**Split-core current transformer for earth-leakage relays**

**Who needs it and why**
- Panel builders and maintenance fitters add earth-leakage protection to circuits that are already wired. They can't disconnect the cables to thread a closed ring over them.
- The product is a ring sensor that opens, goes round all phases and the neutral, and feeds a leakage relay.

**Electrical**
- Output 1 mA for 1 A of leakage, within 2%, into the relay's 100 ohm input.
- Circuits up to 660 V, 50/60 Hz. Balanced load up to 600 A must not trip the relay.
- Withstands 3 kV for one minute between cable and output.
- If the output is left unconnected, it stays under 50 V.

**Fit and handling**
- 65 mm window class, for insulated cable bundles up to 60 mm across, laid in from the side.
- Opens and shuts by hand, without tools or loose parts, with 40 N at most.
- Takes 50 N from a hand on any moving part, and 50 openings.
- Stands on a flat panel, or is held by two cable ties, 8 x 1.5 mm, at 80 mm centres.
- At most 145 mm wide, 125 mm high and 35 mm deep without leads; at most 450 g.

**Connection**
- Two flying leads, S1 red and S2 black, for the relay's screw terminals. At least 500 mm long.
- A pull of 30 N for a minute must not reach the joints inside.

**Environment**
- Indoor panels, -25 to +60 °C, damp air.
- Case material to UL 94 V-0.

**Volume and making**
- 20,000 a year.
- We have assembly, coil winding, plastics, press and machining shops and a toolroom. Outside suppliers cover castings, forgings, sheet metal, wire goods, rubber, magnetic materials, electronics and standard hardware.

---

### What one milliamp asks of the core

The cables act as one primary turn, so 1 A to 1 mA needs 1,000 turns. The error comes from the current that magnetises the core, and an opening ring has two joints in its flux path.

I take a core of 80 mm bore, 92 mm outside and 16 mm width: 96 mm² of section and a 270 mm path. With 0.01 mm of air at each joint and a permeability of 30,000, the path equals 0.02 + 270/30,000 = 0.029 mm of air. Then L = µ0 x 1,000² x 96 mm² / 0.029 mm = 4.2 H, or 1.3 kohm at 50 Hz. The relay and about 30 ohm of winding make 130 ohm, so the output reads about 0.5% low.

With 0.1 mm at each joint, the same sum gives about 180 ohm and an output 19% low. The joints therefore have to touch, in damp and dry air alike.

### Choices that shape the ring

| Question | Taken | Weighed | Why it loses |
|---|---|---|---|
| Core | Nickel-iron strip | Silicon steel, permeability about 1,500 | 18% low at this section. Meeting 2% takes about 3.4 times the section, some 670 g of core against a 450 g limit |
| Sensing | Iron core | Air-cored coil | About 0.14 mV at 1 A, where the relay expects 100 mV |
| Winding | Spread over both halves | All on the fixed half | No wire crosses the split, but half the ring is bare, and uneven turns pick up stray field from 600 A |
| Opening | Hinge and toggle latch | Two screwed halves | Needs a tool and leaves loose parts |
| Core mounting | One half floats on a spring | Both fixed in plastic | Moulding error and damp growth go straight into the joints |

### Keeping the pole faces together

The lower core is bedded in adhesive. The upper one floats, pushed by a bowed leaf of 0.4 x 21 mm spring steel. Over its 39.5 mm span the leaf gives about 16 N/mm. Shut, it is bent 3 mm: 47 N, or 23 N on each pole. Its stress is 47 x 39.5 / 4 / 0.56 mm³ = 830 MPa.

Nylon may grow by about 1.9% when damp and warm. Across some 100 mm between the two core seats that takes 1.9 mm off the leaf and leaves about 17 N. The lower poles sink about 0.9 mm, which the 1.5 mm float covers.

The rims stand back 0.2 mm each, so the poles meet first. The rims touch only on a 20 x 5 mm land beside the latch. Two tongues line the halves up within 0.15 mm along the cable.

### A latch that pulls, then rests

The bail's pivots sit 9 mm from the lever's rivet. They stop 19° past dead centre, where the lever's heel lies on the shell. Between centre and rest the bail's length changes by 0.34 mm. Two straight 2 mm legs would answer that with thousands of newtons, so each leg has a knee of 6 mm radius.

The bail is formed 0.6 mm short; 0.4 mm of that takes up play. Dry, it holds with about 120 N and peaks near 300 N. The core spring needs only 47 x 57 / 115 = 23 N of this at the hook.

### Wires across the hinge

The two half coils are in series, so two wires cross the split. They run in one 2.2 mm sleeve, 6.8 mm from the hinge pin. Opening by 92° draws out 6.8 x 1.61 = 11 mm, which a loose bight in the upper shell supplies. The sleeve is clamped in the lower shell, slides through the upper joint wall and is clipped behind the bight. Both output leads stay in the lower half.

A 10 V two-way diode sits across each coil, so either coil stays clamped if the link breaks.

### Nylon between cable and coil

About 3 mm of nylon separates window and coil. At the seam, the tongues force any path to go under or round them, about 9 mm in all (estimated).

### Materials and processes at 20,000 a year

| Piece | Material | Process | What it asks of the shape |
|---|---|---|---|
| Shells, covers | PA6 V0 | Injection moulding | Pull along the cable, slides for sockets, sole and label recess, 1° draft, cored foot and bosses; covers ultrasonically welded |
| Former, 4 | PBT-GF30 V0 | Injection moulding | Open channel with 1 mm walls; one shape for all four |
| Core half, 2 | Nickel-iron strip | Wound, annealed, impregnated, cut, lapped | Halves kept in pairs |
| Winding, 8 bays | 0.2 mm enamelled copper | Flyer winding, varnish | 125 turns a bay, between baffles |
| Coil wrap, 4 | Polyester tape | Wound on | Covers two bays |
| Leaf spring | Stainless 301 | Progressive die | Bends across the grain |
| Lever | Stainless 304, 1 mm | Progressive die, bail holes drilled | Rivet eyes clear of the folds |
| Bail | Stainless 301 wire | CNC wire forming | Straights between bends |
| Lead grip | TPU | Moulded onto the leads | Barb that strips from the tool |
| Label | Polyester film | Die cutting | Rounded corners |

Bought: five 1 x 6 mm solder pins, two diodes, a 3 x 22 mm knurled hinge pin, a 2.5 mm semi-tubular rivet, and wire.

### Coils go in as a joined pair

1. Bond the formers round each core half, press in the pins, wind, varnish, wrap and add the diode.
2. Press the fifth pin into the lower shell and join the empty shells with the hinge pin.
3. Pull the leads and their grip through the rear wall; stand the leaf in the upper shell.
4. Solder the link to the coils on the bench, since the rear pins can't be reached later.
5. Push both coils in together, lay in the link, and solder its black wire and the leads.
6. Test, then weld the covers.
7. Fit lever, rivet and bail; test again and label.

### Check against the brief

| Target | Verdict |
|---|---|
| 60 mm bundle, 65 mm class | Met: 65 mm at the narrowest; the open half stands clear of the mouth |
| 1 mA per 1 A within 2% | To be tested; 0.5% low by calculation |
| No trip at 600 A balanced | To be tested; there is no magnetic shield |
| 3 kV, one minute | To be tested |
| Under 50 V unconnected | To be tested; under 30 V estimated |
| By hand, 40 N | To be tested; about 15 N at the lever's tip estimated dry, and about twice that damp |
| 50 N on moving parts | To be tested; 50 x 119 / 9.75 = 610 N on the hinge stop, 35 MPa on its face |
| 50 openings | To be tested, above all that the link feeds back |
| Panel and ties | Met: flat sole, slots at 80 mm; they are 15 mm wide and the keyed slot's tightest gap is about 1.9 mm, for ties of 8 x 1.5 mm |
| 145 x 125 x 35 mm | Met: 128.5 x 110 x 31 mm |
| 450 g | Met: 390 g |
| Leads 500 mm | Met: about 600 mm, S1 red and S2 black |
| 30 N lead pull | To be tested |
| -25 to +60 °C, damp | To be tested |
| Case V-0 | Specified for shells and covers; the chosen grade's listing must show V-0 at their thinnest wall |
| 20,000 a year | Not shown yet: the processes are tooled, but cycle times have to be worked out, above all for 8 x 20,000 = 160,000 wound bays |

Trade-offs, of which the first two stay open:
- The bail must be held closer than 0.2 mm in length: that much too long, and its 120 N is gone. At the peak its knees see about 1,000 MPa dry (estimated), and more if it is short.
- Damp nylon softens, but it also grows about 0.36 mm between rivet and hook, which tightens the bail by up to 0.36 x 120 / 0.2 = 216 N. The peak then nears 520 N and the knees 1,700 MPa, about the wire's strength. The bail must be made springier before release, and the latch must be tested damp.
- The lever's tip stands only about 4 mm off the shell, a small grip for a finger.
- The case isn't sealed, so pole faces need wiping. Once welded, it can't be repaired.

design.py (build123d, millimetres) builds the pieces and their assembly, and ends with product, the parts list, where each made piece names the folder of its shop programs. Its other words: bodies: what moves as one, the first standing still; joins: how the copies of a body hold; joints: a tree, each at 0 in the pose drawn; after: joints that move first; holds_by: the pair that keeps a setting, or hand, or load; flexible: thin and springy; stops: copies that meet at the end of a range; followers: pushed along until they touch; order: each copy with the way it comes from, and how far; show: about six seconds of the product at work; set: formed after fitting; slack: loose by nature, but captive; bends: pressed aside as the other moves; yearly: how many are made in a year; spec: the ratings, loads, sizes and flows of such a product; tools: tool points with their payload; harnesses: wires and cables with their ends, holds and runs, cut to length.

FILE: design.py
"""Split-core zero-sequence current transformer, 65 mm window, 1 A : 1 mA."""
from math import cos, degrees, radians, sin, tan

from build123d import *


# Case. Ring pieces lie about the cable's axis z: covers toward +z, hinge toward +x, up +y.
R_WINDOW, R_RING, THICK = 32.5, 55, 28
AXIS_HEIGHT = 55.5
WALL, EDGE_R, DRAFT = 2.5, 1.2, 1
REBATE, LEDGE = 1.5, 0.6  # the step on which a cover stops, flush with the face
COVER_PLAY, SEAM = 0.1, 0.2
WELD_SHEAR, WELD_BEAD = 0.25, 0.45  # interference of a cover's plug as moulded, and the bead it melts to
RIM = 0.2  # each rim stands back from the split, so that nothing prises the hinge
SEAT, SEAT_X = (20, 5), -51.5  # beside the latch the rims meet, and the bail pulls against them
LAP_X, LAP_W, LAP_DEPTH, LAP_LEAD = 35.5, 22.6, 2.5, 1.6  # 9.6 of creepage from window to core
PLAY = 0.2
FACE = THICK / 2
FLOOR, LAND = FACE - WALL, FACE - REBATE
LEAN = LAND * tan(radians(DRAFT))  # of an inside wall, from its end to the middle
PAD_W, PAD_TOP = 30.5, 54.5
RECESS, RECESS_DEPTH = (24, 23.5), 0.8
LABEL, LABEL_R, LABEL_T = (22, 15), 1.5, 0.1
SHOULDER, FLANK, WAIST, TOE = (R_RING, -23), (49.8, -33), (47.8, -46.5), (R_RING, -52)
SLOT, SLOT_PITCH, SLOT_Y = (15, 4), 80, -52
KEY, SQUARE, SQUARE_AT = (3.6, 1.2), (2.8, 2.2), (28.6, -52.5)
KEY_STEP, BORE_STEP = (3, 1.4, 3), (0.4, 3)
HOLLOW = [(22.5, -17.5), (22.5, -53), (30, -53), (30, -47.5), (45.5, -47.5), (45.5, -39), (48, -30.5),
          (52.5, -23), (52.5, -17.5)]

# Hinge
HINGE, EAR_R, EAR_TOP, LUG_BOTTOM = (57, -1), 3, 13, -12
EAR_X, EAR_ROOM = HINGE[0] + EAR_R, EAR_R + 0.3
KEYHOLE = [(54, 11.2), (55, 4.9), (56.4, 4.3), (56.4, HINGE[1]), (58, HINGE[1]), (58, 11.2)]
KNUCKLE_R, KNUCKLE_W, EAR_WEB = 4.2, 7, 3
KNUCKLE_ROOM = KNUCKLE_R + 0.3
PIN_D, PIN_L, KNURL_L, EYE_D = 3, 22, 5, 3.2
OPENING, STOP_ARM, STOP_ANGLE = 92, 11, 44  # when open, a buttress on the ears meets one on the knuckle

# Toggle latch
PIVOT, BOSS_R, BOSS_W = (-60, -9), 3.6, 11.7
CATCH = (-57.9, 10)  # the bail's seat in the hook
HOOK = [(-53, 1), (-53, 9.3), (CATCH[0], 9.3), (CATCH[0], 10.4), (-61.8, 10.4), (-61.8, 4), (-58, 1)]
POCKET, BOSS_POCKET, HOOK_POCKET = (6, 1.8, 7), (-56.1, -7.6), (-56.8, 5.5)
SHEET, LEVER_W, LEVER_TILT, LEVER_SWING = 1, 14.2, 25, 175
WEB_Z, WEB_START, CHEEK_END = -5.5, 3.3, 23.5
EYE_R = -WEB_Z - 2 * SHEET  # the eyes stay clear of the folds
TAB_ROOT, TAB_L, TAB_W, TAB_ANGLE, TAB_R = 24.5, 4.5, (LEVER_W - 4 * SHEET, 6.4), 12, 2
BAIL_HOLE, BAIL_HOLE_D = (8.8, -1.9), 2.5
WIRE, BAIL_W, BAIL_R, KNEE, KNEE_R = 2, 18.4, 2.1, (-62, 2), 6
BAIL_RADII = [BAIL_R, KNEE_R, BAIL_R] * 2  # the knees are the latch's spring, so they are bent wide
BAIL_GAP = 8.6  # between the ends of the wire, which are sprung apart to go into the lever
# Free, the bail is 0.6 shorter: 0.4 takes up the play of the pivots, the rest pulls with 120 N, and the tab lifts at 15 N
BAIL_FREE = 8  # degrees more at the knees
RIVET_D, HEAD_D, HEAD_H, ROLL_D = 2.5, 4.5, 0.8, 3.8

# Core, formers and winding
CORE_IN, CORE_OUT, CORE_W = 40, 46, 16
CORE_MID = (CORE_IN + CORE_OUT) / 2
POLE_ROOM = (CORE_IN - 1.3, CORE_OUT + 0.8)  # wider inside, where the nylon's swelling closes it
BOND, FORMER_T, COIL_T, TAPE_T = 0.05, 1.3, 0.6, 0.15
BED_W = CORE_OUT - CORE_IN + 0.6  # at the mouth, and 0.3 over the core at the floor; epoxy fills the gap
FLANGE_IN, FLANGE_OUT, FLANGE_Y, FLANGE_T, SADDLE_W = 37.8, 49, 4, 1.4, 2
BAFFLE_ANGLE, BAFFLE_ARC, BAY_ARC = 48.5, 2, 38.5
WRAP_ARC = 2 * BAY_ARC + BAFFLE_ARC
BAYS, TURNS, MAGNET_WIRE = 8, 1000, 0.2
AMPS = 1 / TURNS  # in every wire, at the rated 1 A of residual current
POST, POST_W, POST_H = (49, 7), 3, 4.5
TERMINAL_D, TERMINAL_L, TERMINAL_Z = 1, 6, 1.5
DIODE, DIODE_LEAD, DIODE_PITCH = (2.7, 5.2), 0.8, 10.4  # DO-41 body
DIODE_AT = (POST[0] - (TERMINAL_D + DIODE_LEAD) / 2, 12)
FLOAT = 1.5  # the upper core stands out this far while the ring is open
LEAF_T, LEAF_W, LEAF_CROWN, LEAF_R = 0.4, 21, 2, 2
LEAF_LEGS = [(5, 6), (-15, 12.2)]  # bend and length, from the crown outward, as fitted
LEAF_FREE = 9
LEAF_STOP = (21.3, 46)

# Wiring lies in the lane between the coils and the outer wall
LANE_R, WRAP_R = 50.5, CORE_OUT + FORMER_T + COIL_T + TAPE_T
TAIL_Z, SOLDER_Z = 6, 6.8  # where the coil's own wire and the stranded wires meet a pin

# Output leads, 22 AWG UL 1015: their grip in the rear wall, and the pillar for the pin on which S2 meets the link
LEAD_D, LEAD_PITCH, LEAD_BEND, LEAD_NECK = 2.35, 3.2, 7, 11
GRIP, GRIP_R, GRIP_L, GRIP_FLANGE, OUTLET_ANGLE = (6.8, 3.6), 49.3, 5, (11, 6.4, 1.2), -38
GRIP_PLACE = Rot(0, 0, OUTLET_ANGLE) * Pos(GRIP_R, 0, -FLOOR) * Rot(0, 0, 90)
PILLAR_ANGLE, PILLAR_W, PILLAR_TOP = -54, 3.6, 6.5
PILLAR_PLACE = Rot(0, 0, PILLAR_ANGLE) * Pos(LANE_R, 0, PILLAR_TOP)
HANK, HANK_TURNS, HANK_AT, HANK_ANGLE = (82, 26), 3, (86, 56), 51  # 600 of twisted pair, coiled behind the foot as shipped

# Link, a sleeved pair that crosses the split beside the hinge, just under the covers
LINK_D, LINK_X, LINK_Z, MOUTH_R = 2.2, 50.2, 10, 0.8
PINCH_W, SLIP_W = LINK_D - 0.4, LINK_D + 0.6  # clamped in the lower joint wall, sliding in the upper
CLIP, CLIP_X, CLIP_ANGLE = (1.2, 5, 5), 49.1, 34  # a finger in the upper shell grips its other end against the wall
LINK_L, BIGHT_ANGLE = 80, 44  # from clamp to clip; the bight pays out 11 as the ring opens
FORK_ANGLE, TAPE_ANGLE = -14, 17  # where its wires part in the lower shell, and are taped to the upper coil


def half_ring(inset, joint, upper):
    """Outline of a half ring, inset from the case's outside and cut off short of the split."""
    top = PAD_TOP - inset if upper else R_RING
    with BuildSketch() as half:
        Circle(R_RING - inset)
        if upper:
            with Locations((0, top)):
                Trapezoid(PAD_W - 2 * inset, 3, 65, align=(Align.CENTER, Align.MAX))
        Circle(R_WINDOW + inset, mode=Mode.SUBTRACT)
        with Locations((0, (top + joint) / 2 * (1 if upper else -1))):
            Rectangle(3 * R_RING, top - joint, mode=Mode.INTERSECT)
    return half.sketch


def joint_wall(upper):
    """Distance from the split to the inside of the wall that keeps the former in."""
    return FLANGE_Y - LEAN - (FLOAT if upper else PLAY)


def link_slot(upper):
    """Leads the link through a joint wall, over the tips of the pins. The corners that it bends or slides round are rounded."""
    width, side = (SLIP_W, 1) if upper else (PINCH_W, -1)
    inside, flare = joint_wall(upper) + PLAY, 2 * MOUTH_R + PLAY
    with BuildPart() as slot:
        with BuildSketch(Pos(LINK_X, 0, LAND)) as outline:
            Rectangle(width, 2 * FLANGE_Y)
            Rectangle(width + flare, RIM)
            with Locations((-width / 2, side * inside)):
                Rectangle(flare, PLAY)
            fillet(outline.vertices().filter_by(lambda v: abs(v.X) < width / 2 + PLAY and abs(v.Y) < inside), MOUTH_R)
        extrude(amount=LINK_Z - width / 2 - LAND, taper=DRAFT)
    return slot.part


def link_clip():
    """A finger on the upper shell's floor, with a lead-in: the link is pushed down between it and the outer wall."""
    with BuildPart() as clip:
        with BuildSketch(Pos(CLIP_X, 0, -FLOOR)):
            RectangleRounded(*CLIP[:2], 0.5)
        extrude(amount=CLIP[2], taper=DRAFT)
        split(bisect_by=Plane((CLIP_X, 0, CLIP[2] - FLOOR), z_dir=(-3, 0, -1)))
    return Rot(0, 0, CLIP_ANGLE) * clip.part


def pin_pillar():
    """A rib on the lower shell's outer wall that holds the S2 pin up to the soldering iron."""
    with BuildPart() as pillar:
        with BuildSketch(Pos(WALL / 2, 0, -FLOOR - PILLAR_TOP)):
            SlotCenterToCenter(WALL, PILLAR_W)
        extrude(amount=FLOOR + PILLAR_TOP, taper=DRAFT)
        Hole((TERMINAL_D - 0.01) / 2, POST_H - TERMINAL_Z)
    return PILLAR_PLACE * pillar.part


def coil_room(upper):
    """The hollow of a shell: cover rebate, trough, core windows and the ways of the leads."""
    with BuildPart() as room:
        with BuildSketch(Plane.XY.offset(FACE)):
            add(half_ring(WALL, 0, upper))
        extrude(amount=-REBATE, taper=DRAFT)
        with BuildSketch(Plane.XY.offset(LAND)):
            add(half_ring(WALL + LEDGE, joint_wall(upper), upper))
        extrude(amount=-LAND - FLOOR, taper=DRAFT)
        fillet(room.edges().group_by(Axis.Z)[0].filter_by(lambda e: e.length > PAD_W), 0.5)
        with BuildSketch(Plane.XY.offset(LAND)):
            with GridLocations(sum(POLE_ROOM), 0, 2, 1):
                Rectangle(POLE_ROOM[1] - POLE_ROOM[0], 3 * FLANGE_Y)
        extrude(amount=-(LAND + CORE_W / 2 + PLAY), taper=DRAFT)
        add(link_slot(upper))
        with BuildSketch(Pos(0, CORE_MID if upper else -CORE_MID, -FLOOR)):  # studs that centre the saddle
            with GridLocations(2 * SADDLE_W, 0, 2, 1):
                Circle(SADDLE_W / 2)
        extrude(amount=1.2, taper=DRAFT, mode=Mode.SUBTRACT)
        if upper:
            add(link_clip(), mode=Mode.SUBTRACT)
        else:
            add(pin_pillar(), mode=Mode.SUBTRACT)
            with BuildSketch(GRIP_PLACE):
                SlotOverall(*GRIP)
            extrude(amount=WALL, both=True)
    return room.part


def laps(socket):
    """Tongues on the upper rims, or their sockets: they line the poles up and screen them from the window."""
    play = PLAY if socket else 0
    with BuildPart() as lap:
        with BuildSketch(Plane.XZ.offset(-RIM)):
            with Locations((LAP_X - 1.5 * play, 0)):
                Rectangle(CORE_IN - LAP_X + 3 * play, LAP_W + 1.5 * play, align=(Align.MIN, Align.CENTER))
        extrude(amount=RIM + LAP_DEPTH + play, taper=DRAFT)
        if not socket:
            chamfer(lap.edges().group_by(Axis.Y)[0].filter_by(Axis.X), LAP_LEAD)
        mirror(about=Plane.YZ)
    return lap.part


def latch_pocket(top):
    """Boss and hook are cored from below."""
    with BuildPart() as pocket:
        with BuildSketch(Plane.ZX.offset(top[1] - POCKET[2])):
            with Locations((0, top[0])):
                Rectangle(*POCKET[:2])
        extrude(amount=POCKET[2], taper=DRAFT)
    return pocket.part


def sole_pockets():
    with BuildPart() as pockets:
        with BuildSketch(Plane.ZX.offset(-AXIS_HEIGHT)):
            for x, length in (15, 10), (50.8, 3):
                with GridLocations(0, 2 * x, 1, 2):
                    RectangleRounded(2 * FLOOR, length, 1)
        extrude(amount=WALL, taper=DRAFT)
    return pockets.part


def face_edges(piece):
    """Outline of a front face, without the edges at the split."""
    return piece.edges().group_by(Axis.Z)[-1].filter_by(lambda e: abs(e.center().Y) > WALL)


def hinge_lug():
    shelf = HINGE[1] - EAR_ROOM  # level outside the pin, so that the ears can lie down on opening
    with BuildPart() as lug:
        with BuildSketch() as outline:
            Polygon((R_RING - WALL, LUG_BOTTOM), (EAR_X, LUG_BOTTOM), (EAR_X, shelf), (HINGE[0] - 1, shelf),
                    (HINGE[0] - 1, -1.5 * RIM), (R_RING - WALL, -1.5 * RIM), align=None)
            fillet(outline.vertices().sort_by_distance((EAR_X, LUG_BOTTOM))[0], 5)
        extrude(amount=FACE)
        draft(lug.faces().filter_by(Plane.XY, reverse=True), Plane.XY, DRAFT)
        fillet(face_edges(lug).filter_by(lambda e: e.center().Y < shelf - 1), 0.4)
        mirror(about=Plane.XY)
    return lug.part


def buttress(angle, side, *root):
    """One half of the opening stop. Its face points at the pin and is relieved there, so that it bears at its tip."""
    face = [(0, side), (STOP_ARM - WALL, 0), (STOP_ARM, 0), (STOP_ARM, side * 1.5)]
    with BuildSketch() as outline:
        Polygon(*[*[Vector(HINGE) + Vector(p).rotate(Axis.Z, angle) for p in face], *root][::side], align=None)
    return outline.sketch


def hinge_knuckle():
    """Carries the pin between the ears, and stops the open ring."""
    with BuildPart() as knuckle:
        with BuildSketch():
            add(buttress(STOP_ANGLE - OPENING, -1, (R_RING - 1, LUG_BOTTOM - 3)))
            with Locations(HINGE):
                Circle(KNUCKLE_R)
        extrude(amount=KNUCKLE_W / 2)
        draft(knuckle.faces().filter_by(Plane.XY, reverse=True), Plane.XY, DRAFT)
        mirror(about=Plane.XY)
    return knuckle.part


def make_lower_shell():
    sole = -AXIS_HEIGHT - PLAY
    with BuildPart() as shell:
        with BuildSketch() as outline:
            with BuildLine():
                Polyline(SHOULDER, (R_RING, 1), (0, 1), (0, sole), (R_RING, sole), TOE, WAIST)
                ThreePointArc(WAIST, FLANK, SHOULDER)
            make_face()
            for corner, radius in (SHOULDER, 6), (WAIST, 6.5), (TOE, 2.5), ((R_RING, sole), 1.5):
                fillet(outline.vertices().sort_by_distance(corner)[0], radius)
            mirror(about=Plane.YZ)
            Circle(R_WINDOW, mode=Mode.SUBTRACT)
        extrude(amount=FACE, taper=DRAFT)
        fillet(face_edges(shell), EDGE_R)
        mirror(about=Plane.XY)
        split(bisect_by=Plane.XZ.offset(AXIS_HEIGHT), keep=Keep.BOTTOM)  # sole and rims are flat, without draft
        split(bisect_by=Plane.XZ.offset(RIM))

        add(hinge_lug())
        with Locations(HINGE):
            Cylinder(EAR_ROOM, THICK, mode=Mode.SUBTRACT)
        add(hinge_knuckle())
        with BuildSketch():  # latch boss
            with Locations((PIVOT[0] + 3, PIVOT[1])):
                SlotCenterToCenter(6, 2 * BOSS_R)
        extrude(amount=BOSS_W / 2, both=True, taper=DRAFT)
        with Locations(HINGE):
            Hole(PIN_D / 2)
        with Locations(PIVOT):
            Hole((RIVET_D + PLAY) / 2)
        add(latch_pocket(BOSS_POCKET), mode=Mode.SUBTRACT)

        add(coil_room(False), mode=Mode.SUBTRACT)
        add(laps(socket=True), mode=Mode.SUBTRACT)
        with BuildSketch(Plane.XY.offset(-FLOOR)):  # seat under the former's saddle
            with Locations((0, LEAN - FLANGE_OUT - PLAY / 2)):
                Rectangle(SADDLE_W, 4, align=(Align.CENTER, Align.MAX))
        extrude(amount=FLOOR + CORE_W / 2, taper=DRAFT)

        for side in 1, -1:  # slots for ties or push-in tabs
            with BuildSketch(Plane.XY.offset(side * FACE)):
                with Locations((-SLOT_PITCH / 2, SLOT_Y), (SLOT_PITCH / 2, SLOT_Y)):
                    Rectangle(*SLOT)
                with Locations((SLOT_PITCH / 2, SLOT_Y - (SLOT[1] - KEY[1]) / 2)):
                    Rectangle(*KEY, mode=Mode.SUBTRACT)
            extrude(amount=-side * FACE, taper=DRAFT, mode=Mode.SUBTRACT)
        with BuildSketch(Pos(SLOT_PITCH / 2, SLOT_Y - SLOT[1] / 2 + KEY[1])):  # step on the key
            Rectangle(*KEY_STEP[:2])
        extrude(amount=FACE - KEY_STEP[2], both=True, taper=DRAFT)
        with Locations((*SQUARE_AT, FACE)):  # raised square beside the keyed slot
            Box(*SQUARE, 0.5)
        with BuildSketch(Plane.XY.offset(-FACE)):  # fine step round the window, near its rear edge
            Circle(R_WINDOW + BORE_STEP[0])
        extrude(amount=BORE_STEP[1], taper=DRAFT, mode=Mode.SUBTRACT)
        with BuildSketch(Plane.XY.offset(FLOOR)) as hollows:  # foot and lug are cored from the rear
            Polygon(*HOLLOW, align=None)
            Circle(R_RING - 1, mode=Mode.SUBTRACT)
            fillet(hollows.vertices(), 0.5)
            mirror(about=Plane.YZ)
            with Locations((R_RING + 0.7, LUG_BOTTOM + 4)):
                Circle(1.6)
        extrude(amount=WALL - THICK, taper=-DRAFT, mode=Mode.SUBTRACT)
        add(sole_pockets(), mode=Mode.SUBTRACT)
    return shell.part


def hinge_ears():
    with BuildPart() as ears:
        with BuildSketch() as outline:
            with BuildLine():
                eye = CenterArc(HINGE, EAR_R, 180, 180)
                Polyline(eye @ 1, (EAR_X, EAR_TOP), (R_RING - 4, EAR_TOP), (R_RING - WALL, 2 * RIM),
                         (HINGE[0] - EAR_R, 2 * RIM), eye @ 0)
            make_face()
            fillet(outline.vertices().sort_by_distance((EAR_X, EAR_TOP))[0], 3.5)
        extrude(amount=FACE, taper=DRAFT)
        fillet(ears.edges().group_by(Axis.Z)[-1].filter_by(lambda e: e.center().X > R_RING - 1), 0.4)
        with BuildSketch():
            add(buttress(STOP_ANGLE, 1, (R_RING + 1, EAR_TOP - 0.5)))
        extrude(amount=KNUCKLE_W / 2, taper=DRAFT)
        mirror(about=Plane.XY)
    return ears.part


def keyholes():
    """Keyholes in both ears. Their necks end at the pin, so that it lies in closed eyes."""
    with BuildPart() as holes:
        with BuildSketch(Plane.XY.offset(FACE)) as outline:
            Polygon(*KEYHOLE, align=None)
            for corner in KEYHOLE[2], KEYHOLE[5]:
                fillet(outline.vertices().sort_by_distance(corner)[0], 1.6)
        extrude(amount=EAR_WEB / 2 - FACE, taper=DRAFT)
        with BuildSketch(Pos(HINGE)):
            Rectangle(2 * EAR_R, 2 * (KNUCKLE_ROOM + 1))
        extrude(amount=PIN_L / 2, taper=DRAFT, mode=Mode.SUBTRACT)
        mirror(about=Plane.XY)
    return holes.part


def make_upper_shell():
    with BuildPart() as shell:
        with BuildSketch():
            add(half_ring(0, -RIM, True))
        extrude(amount=FACE, taper=DRAFT)
        fillet(face_edges(shell), EDGE_R)
        mirror(about=Plane.XY)
        split(bisect_by=Plane.XZ.offset(-RIM), keep=Keep.BOTTOM)
        with BuildSketch(Plane.XZ.offset(-PAD_TOP)):
            RectangleRounded(*RECESS, 0.8)
        extrude(amount=RECESS_DEPTH, mode=Mode.SUBTRACT)

        with BuildSketch() as hook:
            Polygon(*HOOK, align=None)
            fillet(hook.vertices().group_by(Axis.X)[0], 1.5)
            with Locations((CATCH[0], CATCH[1] + PLAY)):
                Circle(WIRE / 2 + PLAY, mode=Mode.SUBTRACT)
        extrude(amount=BOSS_W / 2, both=True, taper=DRAFT)
        add(latch_pocket(HOOK_POCKET), mode=Mode.SUBTRACT)

        with BuildSketch(Plane.ZX.offset(RIM)):
            with Locations((0, SEAT_X)):
                RectangleRounded(*SEAT, 1)
        extrude(amount=-2 * RIM)
        add(laps(socket=False))

        add(hinge_ears())
        add(keyholes(), mode=Mode.SUBTRACT)
        with Locations(HINGE):
            Hole(EYE_D / 2)
            Cylinder(KNUCKLE_ROOM, KNUCKLE_W + 2 * PLAY, mode=Mode.SUBTRACT)
        add(coil_room(True), mode=Mode.SUBTRACT)
        with BuildSketch(Plane.XY.offset(-FLOOR)):  # ribs that locate the leaf spring
            with Locations((-LEAF_STOP[0], LEAF_STOP[1]), LEAF_STOP):
                Rectangle(2, WALL, align=(Align.CENTER, Align.MIN))
        extrude(amount=FLOOR + CORE_W / 2, taper=DRAFT)
    return shell.part


def cover(upper, welded=True):
    """A plate in the rebate, with a plug that is shear-welded into the trough until the plate meets the ledge."""
    inset, joint = WALL + LEDGE - (0 if welded else WELD_SHEAR), joint_wall(upper) + COVER_PLAY
    with BuildPart() as plate:
        with BuildSketch(Plane.XY.offset(FACE)):
            add(half_ring(WALL + COVER_PLAY, RIM, upper))
        extrude(amount=-REBATE, taper=DRAFT)
        chamfer(face_edges(plate), SEAM)
        with BuildSketch(Plane.XY.offset(LAND)):
            add(half_ring(inset, joint, upper))
        extrude(amount=FLOOR - LAND - (WELD_BEAD if welded else 0), taper=DRAFT)
        if welded:
            with BuildSketch(Plane.XY.offset(FLOOR)):  # the melt stands as a bead along both walls
                add(half_ring(inset + WELD_BEAD, 0, upper))
            extrude(amount=-WELD_BEAD, mode=Mode.SUBTRACT)
        else:
            chamfer(plate.edges().group_by(Axis.Z)[0].filter_by(lambda e: abs(e.center().Y) > FLANGE_Y), WELD_SHEAR)
        with BuildSketch(Plane.XY.offset(LAND)):  # tongues that close the core windows
            with Locations((0, (WALL / 2 + RIM) * (1 if upper else -1))):
                with GridLocations(sum(POLE_ROOM), 0, 2, 1):
                    Rectangle(POLE_ROOM[1] - POLE_ROOM[0] - 4 * PLAY, WALL - 2 * RIM)
        extrude(amount=CORE_W / 2 + PLAY - LAND, taper=DRAFT)
        if not upper:
            with BuildSketch(Pos(LINK_X, -WALL, LAND)):  # a tooth that shuts the clamp on the link
                Rectangle(PINCH_W - 2 * PLAY, WALL)
            extrude(amount=LINK_Z + LINK_D / 2 - LAND, taper=DRAFT)
    return plate.part


def make_lower_cover():
    return cover(False)


def make_upper_cover():
    return cover(True)


def make_core():
    with BuildPart() as core:
        with BuildSketch():
            Circle(CORE_OUT)
            Circle(CORE_IN, mode=Mode.SUBTRACT)
        extrude(amount=CORE_W / 2, both=True)
        split(bisect_by=Plane.XZ, keep=Keep.BOTTOM)
    return core.part


def sleeve(start, thickness, arc):
    """A layer round the former, beginning so far from the core."""
    with BuildPart() as layer:
        with BuildSketch(Plane.XZ.rotated((0, 0, -arc / 2))):
            with Locations((CORE_MID, 0)):
                for off, mode in (start + thickness, Mode.ADD), (start, Mode.SUBTRACT):
                    RectangleRounded(CORE_OUT - CORE_IN + 2 * off, CORE_W + 2 * off, off, mode=mode)
        revolve(axis=Axis.Z, revolution_arc=arc)
    return layer.part


def make_winding():
    return sleeve(FORMER_T, COIL_T, BAY_ARC)


def make_coil_wrap():
    return sleeve(FORMER_T + COIL_T, TAPE_T, WRAP_ARC)


def core_bed():
    """The hollow of a former, with the notches in its fins through which the wire crosses from bay to bay."""
    with BuildPart() as bed:
        with BuildSketch(Plane.XZ):
            with Locations((CORE_MID, 0)):
                Trapezoid(BED_W, CORE_W / 2 + BOND, 90 - DRAFT, align=(Align.CENTER, Align.MIN))
        revolve(axis=Axis.Z)
        with BuildSketch():
            Circle(CORE_IN - FORMER_T)
        extrude(amount=1)
    return bed.part


def make_former():
    """A channel; two enclose a core half."""
    with BuildPart() as former:
        with BuildSketch():
            Circle(CORE_OUT + FORMER_T)
            Circle(CORE_IN - FORMER_T, mode=Mode.SUBTRACT)
            split(bisect_by=Plane.XZ.offset(-FLANGE_Y), keep=Keep.BOTTOM)
        extrude(amount=CORE_W / 2 + FORMER_T, taper=DRAFT)
        fillet(former.edges().group_by(Axis.Z)[-1].sort_by(SortBy.LENGTH)[-2:], FORMER_T)
        for angle in BAFFLE_ANGLE, 180 - BAFFLE_ANGLE:  # baffles between the bays
            add(Rot(0, 0, angle) * sleeve(COIL_T, FORMER_T, BAFFLE_ARC))
        split(bisect_by=Plane.XY)
        with BuildSketch():  # end flanges, and the saddle that takes the spring's force
            with Locations((0, FLANGE_Y)):
                Rectangle(2 * R_RING, FLANGE_T, align=(Align.CENTER, Align.MIN))
                Rectangle(SADDLE_W, R_RING, align=(Align.CENTER, Align.MIN))
            Circle(FLANGE_OUT, mode=Mode.INTERSECT)
            Circle(FLANGE_IN, mode=Mode.SUBTRACT)
        extrude(amount=FLOOR - PLAY, taper=DRAFT)
        outer = former.edges().group_by(Axis.Z)[-1].sort_by(lambda e: e.center().length)[-3:]
        chamfer(outer, FLOAT)  # a ramp that loads the leaf as the coil goes in
        posts = [(-POST[0], POST[1]), POST]
        with BuildSketch():  # terminal posts
            with Locations(*[(x, FLANGE_Y) for x, _ in posts]):
                Rectangle(POST_W, POST[1] + POST_W / 2 - FLANGE_Y, align=(Align.CENTER, Align.MIN))
        extrude(amount=POST_H, taper=DRAFT)
        with Locations(*[(*post, POST_H) for post in posts]):
            Hole((TERMINAL_D - 0.01) / 2, POST_H - TERMINAL_Z)  # the pin's knurl bites; more would crack the post
        add(core_bed(), mode=Mode.SUBTRACT)
    return former.part


def make_leaf_spring():
    """A bowed leaf: its crown bears on the saddle and its tips on the shell, between two ribs."""
    with BuildPart() as leaf:
        with BuildSketch():
            with BuildLine():
                end = Line((0, LEAF_T / 2), (LEAF_CROWN / 2, LEAF_T / 2))
                for angle, length in LEAF_LEGS:
                    bend = JernArc(end @ 1, end % 1, LEAF_R + LEAF_T / 2, angle)
                    end = Line(bend @ 1, bend @ 1 + (bend % 1) * length)
            trace(line_width=LEAF_T)
            mirror(about=Plane.YZ)
        extrude(amount=LEAF_W / 2, both=True)
    return leaf.part


def make_terminal():
    with BuildPart() as terminal:
        with BuildSketch():
            Circle(TERMINAL_D / 2)
        extrude(amount=TERMINAL_L)
    return terminal.part


def make_lead_grip():
    """Strain relief, moulded onto both leads: a flange inside the wall, a barbed nose outside."""
    length, width, height = GRIP_FLANGE
    with BuildPart() as grip:
        with BuildSketch(Pos(0, (width - GRIP[1]) / 2 - PLAY)):
            SlotOverall(length, width)
        extrude(amount=height)
        with BuildSketch():
            SlotOverall(GRIP[0] + 1.5 * PLAY, GRIP[1] + 1.5 * PLAY)
        extrude(amount=-WALL)
        with BuildSketch(Plane.XY.offset(-WALL)):
            SlotOverall(GRIP[0] + 3.5 * PLAY, GRIP[1] + 3.5 * PLAY)
        extrude(amount=WALL - GRIP_L, taper=11)
        with GridLocations(LEAD_PITCH, 0, 2, 1):
            Hole(LEAD_D / 2)
    return grip.part


def make_diode():
    """Voltage clamp across a coil, with its leads bent to the terminals."""
    reach, z = POST[1] - DIODE_AT[1] - 1, DIODE_PITCH / 2
    with BuildPart() as diode:
        with BuildLine():
            FilletPolyline((0, reach, z), (0, 0, z), (0, 0, -z), (0, reach, -z), radius=1)
        with BuildSketch(Plane((0, reach, z), z_dir=(0, 1, 0))):
            Circle(DIODE_LEAD / 2)
        sweep()
        Cylinder(DIODE[0] / 2, DIODE[1])
    return diode.part


def cheek_outline():
    """A cheek of the lever about its pivot. Its heel lies on the shell, past dead centre."""
    tilt = radians(LEVER_TILT)
    heel = [(x, (-R_RING - PIVOT[0]) / cos(tilt) - x * tan(tilt)) for x in (15, 8)]
    with BuildSketch() as cheek:
        with BuildLine():
            eye = CenterArc((0, 0), EYE_R, 80, 190)
            FilletPolyline((CHEEK_END, -EYE_R), (CHEEK_END, -2.8), (21, -1.6), *heel, eye @ 0, radius=1)
            Line(eye @ 1, (CHEEK_END, -EYE_R))
        make_face()
    return cheek.sketch


def make_lever():
    """A channel along x that turns about the y axis, with a finger tab."""
    with BuildPart() as lever:
        with BuildSketch(Plane.YZ.offset(WEB_START)):
            RectangleRounded(LEVER_W, -2 * WEB_Z, 2 * SHEET)
            RectangleRounded(LEVER_W - 2 * SHEET, -2 * (WEB_Z + SHEET), SHEET, mode=Mode.SUBTRACT)
            split(bisect_by=Plane.XZ.offset(EYE_R))
        extrude(amount=CHEEK_END - WEB_START)
        with BuildSketch(Plane.XZ.offset(LEVER_W / 2 - SHEET), Plane.XZ.offset(-LEVER_W / 2)):
            add(cheek_outline())
            Circle((RIVET_D + 0.1) / 2, mode=Mode.SUBTRACT)
            with Locations(BAIL_HOLE):
                Circle(BAIL_HOLE_D / 2, mode=Mode.SUBTRACT)
        extrude(amount=SHEET, dir=(0, -1, 0))
        with BuildSketch(Plane.XZ):
            with BuildLine():
                neck = Line((CHEEK_END, WEB_Z + SHEET / 2), (TAB_ROOT, WEB_Z + SHEET / 2))
                kick = JernArc(neck @ 1, (1, 0), TAB_R + SHEET / 2, -TAB_ANGLE)
            trace(line_width=SHEET)
        extrude(amount=TAB_W[0] / 2, both=True)
        with BuildSketch(Pos((kick @ 1).X, 0, (kick @ 1).Y) * Rot(0, TAB_ANGLE, 0)) as tab:
            Polygon((0, -TAB_W[0] / 2), (TAB_L, -TAB_W[1] / 2), (TAB_L, TAB_W[1] / 2), (0, TAB_W[0] / 2), align=None)
            fillet(tab.vertices().group_by(Axis.X)[-1], SHEET)
        extrude(amount=SHEET / 2, both=True)
    return lever.part


def bail_eye(lift=0):
    """Where the bail hangs in the lever, in the ring's plane, with the lever lifted so many degrees."""
    return Vector(PIVOT) + Vector(BAIL_HOLE).rotate(Axis.Z, LEVER_TILT - 90 - lift)


def bail_corners():
    """Corners of the wire, from one end over the hook to the other."""
    x, y, _ = bail_eye()
    leg = [(x, y, BAIL_GAP / 2), (x, y, BAIL_W / 2), (*KNEE, BAIL_W / 2), (*CATCH, BAIL_W / 2)]
    return leg + [(x, y, -z) for x, y, z in reversed(leg)]


def make_bail():
    with BuildPart() as bail:
        with BuildLine():
            FilletPolyline(*bail_corners(), radius=BAIL_RADII)
        with BuildSketch(Pos(bail_corners()[0])):
            Circle(WIRE / 2)
        sweep()
    return bail.part


def make_rivet():
    """Semi-tubular rivet as set, with its tail rolled over."""
    end, bore = LEVER_W / 2, 0.35 * RIVET_D
    with BuildPart() as rivet:
        with BuildSketch(Plane.XZ):
            with BuildLine():
                TangentArc((0, end + HEAD_H), (HEAD_D / 2, end), tangent=(1, 0))
                Polyline((HEAD_D / 2, end), (RIVET_D / 2, end), (RIVET_D / 2, -end), (ROLL_D / 2, -end))
                TangentArc((ROLL_D / 2, -end), (bore, -end), tangent=(0, -1))
                Polyline((bore, -end), (bore, 0.5 - end), (0, 0.5 - end), (0, end + HEAD_H))
            make_face()
        revolve(axis=Axis.Z)
    return rivet.part


def make_hinge_pin():
    with BuildPart() as pin:
        Cylinder(PIN_D / 2, PIN_L)
        chamfer(pin.edges().filter_by(GeomType.CIRCLE), 0.25)
        Cylinder((PIN_D + 0.05) / 2, KNURL_L)  # straight knurl, 3.15 over its crests, at its mean size
    return pin.part


def make_label():
    with BuildPart() as label:
        with BuildSketch():
            RectangleRounded(*LABEL, LABEL_R)
        extrude(amount=LABEL_T)
    return label.part

RING = Pos(0, 0, AXIS_HEIGHT) * Rot(90, 0, 0)
HALVES = [RING * Rot(180, 0, 0), RING]  # lower, upper
PAIRS = [half * Rot(0, turn, 0) for half in HALVES for turn in (0, 180)]

if __name__ == "__main__":
    core, former, winding, wrap = make_core(), make_former(), make_winding(), make_coil_wrap()
    terminal, diode = make_terminal(), make_diode()
    assembly = Compound(children=[
        RING * make_lower_shell(),  # Lower shell-1
        RING * make_upper_shell(),  # Upper shell-1
        RING * make_lower_cover(),  # Lower cover-1
        RING * make_upper_cover(),  # Upper cover-1
        *[half * core for half in HALVES],  # Core
        *[place * former for place in PAIRS],  # Former
        *[place * Rot(0, 0, BAFFLE_ANGLE + side * (BAY_ARC + BAFFLE_ARC) / 2) * winding for place in PAIRS for side in (-1, 1)],  # Winding
        *[place * Rot(0, 0, BAFFLE_ANGLE) * wrap for place in PAIRS],  # Coil wrap
        *[half * Pos(*POST, z) * terminal for half in HALVES for z in (TERMINAL_Z, -TERMINAL_Z - TERMINAL_L)],  # Terminal
        RING * PILLAR_PLACE * Pos(0, 0, TERMINAL_Z - POST_H) * terminal,  # Terminal-5
        *[half * Pos(DIODE_AT) * diode for half in HALVES],  # Diode
        RING * GRIP_PLACE * make_lead_grip(),  # Lead grip-1
        RING * Pos(0, FLANGE_OUT) * make_leaf_spring(),  # Leaf spring-1
        RING * Pos(HINGE) * make_hinge_pin(),  # Hinge pin-1
        Pos(PIVOT[0], 0, AXIS_HEIGHT + PIVOT[1]) * Rot(0, 90 - LEVER_TILT, 0) * make_lever(),  # Lever-1
        RING * make_bail(),  # Bail-1
        RING * Pos(PIVOT) * make_rivet(),  # Rivet-1
        Pos(0, 0, AXIS_HEIGHT + PAD_TOP - RECESS_DEPTH) * make_label(),  # Label-1
    ])


def spot(x, y, z=0):
    """A point of the ring in the product's frame."""
    return [x, -z, y + AXIS_HEIGHT]


def lane(angle, z, radius=LANE_R):
    """A point so many degrees round the ring from the hinge."""
    return spot(radius * cos(radians(angle)), radius * sin(radians(angle)), z)


def heading(angle, way=1):
    """The way round the ring at that angle; -1 turns it back."""
    return [-way * sin(radians(angle)), 0, way * cos(radians(angle))]


def bend(angle, z, r, start, end, radius=LANE_R):
    """Points of a bend of radius r in the lane, about (angle, z); 0 degrees lies on round the ring, 90 toward the covers."""
    turns = [radians(start + (end - start) * n / 4) for n in range(5)]
    return [lane(angle + degrees(r * cos(t) / radius), z + r * sin(t), radius) for t in turns]


def solder(pin, z, out, **more):
    """A wire hooked round a pin and soldered: 1 and 2 are the lower coil's, 3 and 4 the upper's, 5 stands on the pillar."""
    at = lane(PILLAR_ANGLE, z) if pin == 5 else spot(POST[0], POST[1] * (1 if pin > 2 else -1), z)
    return {"on": f"Terminal-{pin}", "by": "solder", "at": at, "out": out, **more}


def dressed(*via, **more):
    """A run that is bent by hand along its points, which give its length."""
    return {"via": [via[0], 0, *via[1:]], "dressed": True, **more}


# Both coils are wound alike, from the pin at their own +z. The lower one is turned over, which reverses it round
# the ring and brings its start to the rear, so they aid when start is linked to start: S1 red, pin 2, lower coil,
# pin 1, white link wire, pin 3, upper coil, pin 4, black link wire, pin 5, S2 black
def coil_tails(k, name, finish_net):
    """A coil's own wire, uncut: from its start pin through four bays, and back along the bore under the wrap."""
    side = 1 if k == 2 else -1
    bay = [bays(k)[n] for n in (3, 2, 0, 1)]  # from hinge to latch
    first, skin = BAFFLE_ANGLE - WRAP_ARC / 2, WRAP_R - CORE_OUT

    def point(angle, z, radius=CORE_IN - skin):
        return lane(side * angle, side * z, radius)

    def over(flank):  # from the bore round the coil's end, to the pin on that side
        return [point(first, flank * (CORE_W / 2 + skin * sin(radians(t))), r - skin * cos(radians(t)))
                for r, turns in ((CORE_IN, (0, 45, 90)), (CORE_OUT, (90, 135, 180))) for t in turns]

    def tail(n, angle, z, way):
        return {"on": bay[n], "by": "lead", "at": point(angle, z), "out": heading(side * angle, side * way)}

    ends = {"start": {"on": bay[0], "by": "lead", "at": point(first, CORE_W / 2 + skin, CORE_MID), "out": [1, 0, 0]},
            "finish": tail(3, 180 - first, -0.5, -1),
            "start pin": solder(2 * k - 1, side * TAIL_Z, [-1, -side, 0]), "finish pin": solder(2 * k, -side * TAIL_Z, [-1, side, 0])}
    runs = {"MID": ["start", *over(1)[3:], "start pin"],
            finish_net: ["finish", *[point(angle, -0.5) for angle in range(160, 0, -10)], *over(-1), "finish pin"]}
    for n, fin in enumerate((BAFFLE_ANGLE, 90, 180 - BAFFLE_ANGLE), 1):  # through the notches, from bay to bay
        runs[f"{name} {n}-{n + 1}"] = leave, enter = f"bay {n} out", f"bay {n + 1} in"
        ends[leave], ends[enter] = tail(n - 1, fin - BAFFLE_ARC, 0.5, 1), tail(n, fin + BAFFLE_ARC, 0.5, -1)
    return {"name": name, "after": bay[0], "ends": ends, "runs": [dressed(*via) for via in runs.values()],
            "cables": [{"kind": "1x0.03 enamelled copper wire", "d": MAGNET_WIRE, "from": via[0], "to": via[-1],
                        "cores": [[net, "1", "1", "copper", AMPS]]} for net, via in runs.items()]}


def hinge_link():
    """Two 19-strand 600 V wires, twisted in a close sleeve of varnished glass. They are soldered to both coils on the
    bench, where the rear pins can be reached, and are clipped, clamped and ended on the S2 pin in the case."""
    on_wrap, bight = WRAP_R + 0.45, bend(BIGHT_ANGLE, 0, LINK_Z, 90, -90)

    def hold(by, angle, z, radius=LANE_R, **more):
        return {"by": by, "at": lane(angle, z, radius), "along": heading(angle), **more}

    return {
        "name": "Hinge link", "after": "@upper coil",
        "ends": {"lower start": solder(1, -SOLDER_Z, heading(FORK_ANGLE, -1)),
                 "S2 pin": solder(5, PILLAR_TOP + LEAD_D + 0.4, heading(PILLAR_ANGLE), **IN_CASE),
                 "upper start": solder(3, SOLDER_Z, heading(TAPE_ANGLE)), "upper finish": solder(4, -SOLDER_Z, heading(TAPE_ANGLE))},
        "holds": {"fork": hold("glue", FORK_ANGLE, LINK_Z, on="Lower shell-1", **IN_CASE),  # neutral-cure silicone
                  "clamp": {"by": "Lower shell-1", "at": spot(LINK_X, -FLANGE_Y / 2, LINK_Z), "along": UP, **IN_CASE},
                  "clip": hold("Upper shell-1", CLIP_ANGLE, -LINK_Z, **IN_CASE),
                  # One band round the coil keeps the core's float off both solder joints; the clip takes the hinge's pull
                  "front tape": hold("tape", TAPE_ANGLE, SOLDER_Z, on_wrap, on="Coil wrap-3"),
                  "rear tape": hold("tape", TAPE_ANGLE, -SOLDER_Z, on_wrap, on="Coil wrap-3")},
        "runs": [dressed("lower start", *bend(-17, (LINK_Z - SOLDER_Z) / 2, (LINK_Z + SOLDER_Z) / 2, 270, 90, on_wrap), "fork"),
                 ["S2 pin", 34.5, lane(OUTLET_ANGLE, LINK_Z), "fork"],
                 {"via": ["fork", 10.3, "clamp"], "cover": "sleeve"},
                 {"via": ["clamp", LINK_L, lane(TAPE_ANGLE, LINK_Z), lane(CLIP_ANGLE, LINK_Z), *bight, "clip"], "cover": "sleeve"},
                 ["clip", 26, lane(27, -2), "front tape", 6.7, "upper start"],  # both are bowed, for the float
                 ["clip", 18, lane(25, -4), "rear tape", 6.7, "upper finish"]],
        "wires": [["MID", "lower start.1", "upper start.1", "AWG28 PTFE flex white", AMPS],
                  ["S2", "S2 pin.1", "upper finish.1", "AWG28 PTFE flex black", AMPS]]}


def hank_points():
    """An oval of the twisted pair, each turn lying on the next."""
    (length, width), points = HANK, []
    for half in range(2 * HANK_TURNS):
        for turn in range(0, 181, 30):
            end = Vector((length - width) / 2, 0, LEAD_D * (2 * HANK_TURNS - half))
            points.append((end + Vector(0, width / 2).rotate(Axis.Z, -turn)).rotate(Axis.Z, HANK_ANGLE + 180 * half))
    return [list(point + HANK_AT) for point in points]


def output_leads():
    """They come with their grip. Their tails stand up beside the coil as it goes in, and are bent over onto the front pins."""
    red, black = (OUTLET_ANGLE + side * degrees(LEAD_PITCH / 2 / GRIP_R) for side in (1, -1))
    grip, joint, swing = (GRIP_FLANGE[2] - GRIP_L) / 2 - FLOOR, PILLAR_TOP + LEAD_D / 2, degrees(LEAD_BEND / LANE_R)
    *hank, end = hank_points()
    return {
        "name": "Output leads", "after": "Lead grip-1",
        "ends": {"S1 pin": solder(2, SOLDER_Z, DOWN, **IN_CASE), "S2 pin": solder(5, joint, heading(PILLAR_ANGLE), **IN_CASE),
                 "relay": {"by": "open", "at": end, "out": list(Vector(-1, 0).rotate(Axis.Z, HANK_ANGLE))}},
        "holds": {"red grip": {"by": "Lead grip-1", "at": lane(red, grip, GRIP_R), "along": REAR},
                  "black grip": {"by": "Lead grip-1", "at": lane(black, grip, GRIP_R), "along": REAR},
                  "pair": {"at": lane(OUTLET_ANGLE, grip - LEAD_NECK + PLAY, GRIP_R), "along": REAR}},
        "runs": [dressed("S1 pin", lane(-18, SOLDER_Z), *bend(red + swing, SOLDER_Z - LEAD_BEND, LEAD_BEND, 90, 180), "red grip"),
                 dressed("S2 pin", *bend(black - swing, joint - LEAD_BEND, LEAD_BEND, 90, 0), "black grip"),
                 ["red grip", LEAD_NECK, "pair"], ["black grip", LEAD_NECK, "pair"],
                 dressed("pair", *hank, "relay", cover="twisted")],
        "wires": [["S1", "S1 pin.1", "relay.1", "AWG22 600 V red", AMPS],
                  ["S2", "S2 pin.1", "relay.2", "AWG22 600 V black", AMPS]]}


def bail_turn(lift):
    """The bail's turn in the lever that keeps it over the hook."""
    return lift - (Vector(CATCH) - bail_eye(lift)).get_angle(Vector(CATCH) - bail_eye())


def latch_move(lift):
    return {"move": {"lever": lift, "bail": bail_turn(lift)}, "seconds": 0.2, "steady": True}


def bays(k):
    return [f"Winding-{k * BAYS // 2 - n}" for n in range(BAYS // 2)]


def half_steps(k, name):
    """A core half is encased in a jig that levels its poles, given its terminals, wound, wrapped and given its diode."""
    a, b = 2 * k - 1, 2 * k
    front, rear = (b, a) if k == 1 else (a, b)
    return {"group": name, "steps": [
        {"put": [f"Core-{k}"]},
        {"put": [f"Former-{front}"], "from": FRONT, "travel": 15},
        {"put": [f"Former-{rear}"], "from": REAR, "travel": 15},
        {"put": [f"Terminal-{front}"], "from": FRONT, "travel": 15},
        {"put": [f"Terminal-{rear}"], "from": REAR, "travel": 15},
        {"put": bays(k), "in_place": "wound"},
        {"put": [f"Coil wrap-{a}", f"Coil wrap-{b}"], "in_place": "wound"},
        {"put": [f"Diode-{k}"], "from": DOWN if k == 1 else UP, "travel": 10}]}


def half_copies(k):
    return [f"Core-{k}", f"Diode-{k}", *bays(k)] + [
        f"{p}-{n}" for p in ("Former", "Coil wrap", "Terminal") for n in (2 * k - 1, 2 * k)]


FRONT, REAR, UP, DOWN = [0, -1, 0], [0, 1, 0], [0, 0, 1], [0, 0, -1]
BLUE = "#0aa5d8 plastic"
IN_CASE = {"after": "@coil pair"}
product = {
    "name": "Split-core zero-sequence current transformer",
    "yearly": 20000,
    "pieces": {
        "Lower shell": {"folder": "lower_shell", "material": "PA6 V0", "finish": BLUE},
        "Upper shell": {"folder": "upper_shell", "material": "PA6 V0", "finish": BLUE},
        "Lower cover": {"folder": "lower_cover", "material": "PA6 V0", "finish": BLUE, "set": True},
        "Upper cover": {"folder": "upper_cover", "material": "PA6 V0", "finish": BLUE, "set": True},
        "Core": {"folder": "core", "material": "nickel-iron strip", "finish": "steel"},
        "Former": {"folder": "former", "material": "PBT-GF30 V0", "finish": "black plastic"},
        "Winding": {"folder": "winding", "material": "copper winding", "finish": "copper"},
        "Coil wrap": {"folder": "coil_wrap", "material": "insulation winding", "finish": "yellow plastic"},  # polyester tape
        "Leaf spring": {"folder": "leaf_spring", "material": "stainless spring steel 301", "finish": "stainless steel", "flexible": True},
        "Lead grip": {"folder": "lead_grip", "material": "TPU", "finish": "black rubber"},
        # The lever's strip is quarter-hard, for a thumb's full force
        "Lever": {"folder": "lever", "material": "stainless steel 304", "finish": "stainless steel"},
        "Bail": {"folder": "bail", "material": "stainless spring steel 301", "finish": "stainless steel", "flexible": True},
        "Label": {"folder": "label", "material": "polyester film", "finish": "#dcdcdf plastic"},
        "Terminal": {"bought": "tinned brass bobbin pin 1 x 6, knurled shank", "material": "brass", "finish": "tin", "grams": 0.04},
        "Diode": {"bought": "bidirectional TVS diode 10 V 400 W, DO-41", "material": "copper", "finish": "black plastic",
                  "grams": 0.35},  # an epoxy body on tinned copper leads
        "Hinge pin": {"bought": "centre-knurled pin 3 x 22, hardened stainless", "material": "stainless steel 420",
                      "finish": "stainless steel", "grams": 1.2},
        "Rivet": {"bought": "semi-tubular rivet 2.5 x 16, oval head, stainless", "material": "stainless steel",
                  "finish": "stainless steel", "grams": 0.7, "set": True},
    },
    "bodies": {
        "base": ["Lower shell-1"],
        "top": ["Upper shell-1", "Upper cover-1", "Leaf spring-1", "Label-1"],
        "upper core": half_copies(2),
        "lever": ["Lever-1", "Rivet-1"],
        "bail": ["Bail-1"],
    },
    "joins": [
        ["Lower cover-1", "Lower shell-1", "weld"], ["Upper cover-1", "Upper shell-1", "weld"],
        *[[f"Former-{n}", f"Core-{(n + 1) // 2}", "glue"] for n in range(1, 5)],
        *[[f"Winding-{n}", f"Former-{(n + 1) // 2}", "glue"] for n in range(1, BAYS + 1)],  # varnished onto both channels
        *[[f"Coil wrap-{(n + 1) // 2}", f"Winding-{n}", "glue"] for n in range(1, BAYS + 1)],
        *[[f"Terminal-{n}", f"Former-{n}", "press"] for n in range(1, 5)],
        *[[f"Diode-{(n + 1) // 2}", f"Terminal-{n}", "solder"] for n in range(1, 5)],
        ["Former-1", "Lower shell-1", "glue"],  # the lower coil is bedded in adhesive
        ["Terminal-5", "Lower shell-1", "press"], ["Lead grip-1", "Lower shell-1", "press"], ["Hinge pin-1", "Lower shell-1", "press"],
        ["Rivet-1", "Lever-1", "stake"], ["Label-1", "Upper shell-1", "glue"],
    ],
    "joints": [
        # By hand only while lifted; when shut, the bail's pull holds it past centre on its stop
        {"name": "lever", "type": "hinge", "on": "base", "moves": "lever", "at": spot(*PIVOT), "axis": REAR,
         "range": [0, LEVER_SWING], "after": {"bail": 165}, "holds_by": "hand"},
        {"name": "bail", "type": "hinge", "on": "lever", "moves": "bail", "at": spot(*bail_eye()), "axis": FRONT,
         "slack": True},
        {"name": "ring", "type": "hinge", "on": "base", "moves": "top", "at": spot(*HINGE), "axis": REAR,
         "range": [0, OPENING], "after": {"lever": 80, "bail": 120}, "holds_by": ["Bail-1", "Upper shell-1"]},
        # The leaf spring drives it, and it also rocks in its play until both poles lie flat
        {"name": "float", "type": "slide", "on": "top", "moves": "upper core", "at": spot(0, FLANGE_OUT), "axis": DOWN,
         "range": [-2 * RIM, FLOAT]},
    ],
    "stops": [
        {"joint": "lever", "at": 0, "between": ["Lever-1", "Lower shell-1"]},
        {"joint": "lever", "at": LEVER_SWING, "between": ["Lever-1", "Upper shell-1"]},
        {"joint": "ring", "at": 0, "between": ["Upper shell-1", "Lower shell-1"]},
        {"joint": "ring", "at": OPENING, "between": ["Upper shell-1", "Lower shell-1"]},
        {"joint": "float", "at": FLOAT, "between": ["Former-4", "Upper shell-1"]},
    ],
    "bends": [["Leaf spring-1", "Former-3"], ["Leaf spring-1", "Former-4"]],
    "followers": [{"joint": "float", "between": ["Core-2", "Core-1"], "toward": 1}],
    "harnesses": [coil_tails(1, "Lower coil", "S1"), coil_tails(2, "Upper coil", "S2"), hinge_link(), output_leads()],
    # Volts, amps and ka are those of the circuit, all of whose live conductors pass the window as insulated cables.
    # Their currents cancel: the winding carries only a thousandth of the residual current, 1 mA at the rated 1 A.
    "spec": {"size": [129, None, 110], "grams": 390, "volts": 660, "amps": 600, "hz": 50, "ka": 10, "watts_lost": 0.001,
             "loads": [{"joint": "ring", "newtons": 50}, {"joint": "lever", "newtons": 50}],
             "cooling": "AN", "ip": 20, "mates": [["Lower shell-1", "round cable window 65"]],
             "swap": {"pull": DOWN, "grip": "Lower shell-1", "release": "lever", "live": False, "tools": False}},
    # The link joins the coils, so they go into the hinged shells as a pair; the covers are welded over the tested wiring
    "order": [
        {"put": ["Lower shell-1"]},
        {"put": ["Terminal-5"], "from": FRONT, "travel": 20},
        {"put": ["Upper shell-1"], "from": UP, "travel": 20},
        {"put": ["Hinge pin-1"], "from": REAR, "travel": 30},
        {"put": ["Lead grip-1"], "from": FRONT, "travel": 35},
        {"put": ["Leaf spring-1"], "from": FRONT, "travel": 35},
        half_steps(1, "lower coil"),
        half_steps(2, "upper coil"),
        {"group": "coil pair", "steps": [{"put": ["@lower coil"]}, {"put": ["@upper coil"], "from": UP, "travel": 10}]},
        {"put": ["@coil pair"], "from": FRONT, "travel": 35},
        {"put": ["Lower cover-1"], "from": FRONT, "travel": 15},
        {"put": ["Upper cover-1"], "from": FRONT, "travel": 15},
        {"put": ["Lever-1"], "from": [-1, 0, 0], "travel": 20},
        {"put": ["Rivet-1"], "from": FRONT, "travel": 25},
        {"put": ["Bail-1"], "path": [[0, 0, 2], [-20, 0, 0]]},
        {"put": ["Label-1"], "from": UP, "travel": 10},
    ],
    "show": [
        *[latch_move(lift) for lift in (10, 30, 50, 80)],
        {"move": {"bail": 120}, "seconds": 0.5},
        {"move": {"ring": OPENING}, "seconds": 1.6},
        {"move": {"ring": 0}, "seconds": 1.6},
        {"move": {"bail": bail_turn(80)}, "seconds": 0.5},
        *[latch_move(lift) for lift in (50, 30, 10, 0)],
    ],
}
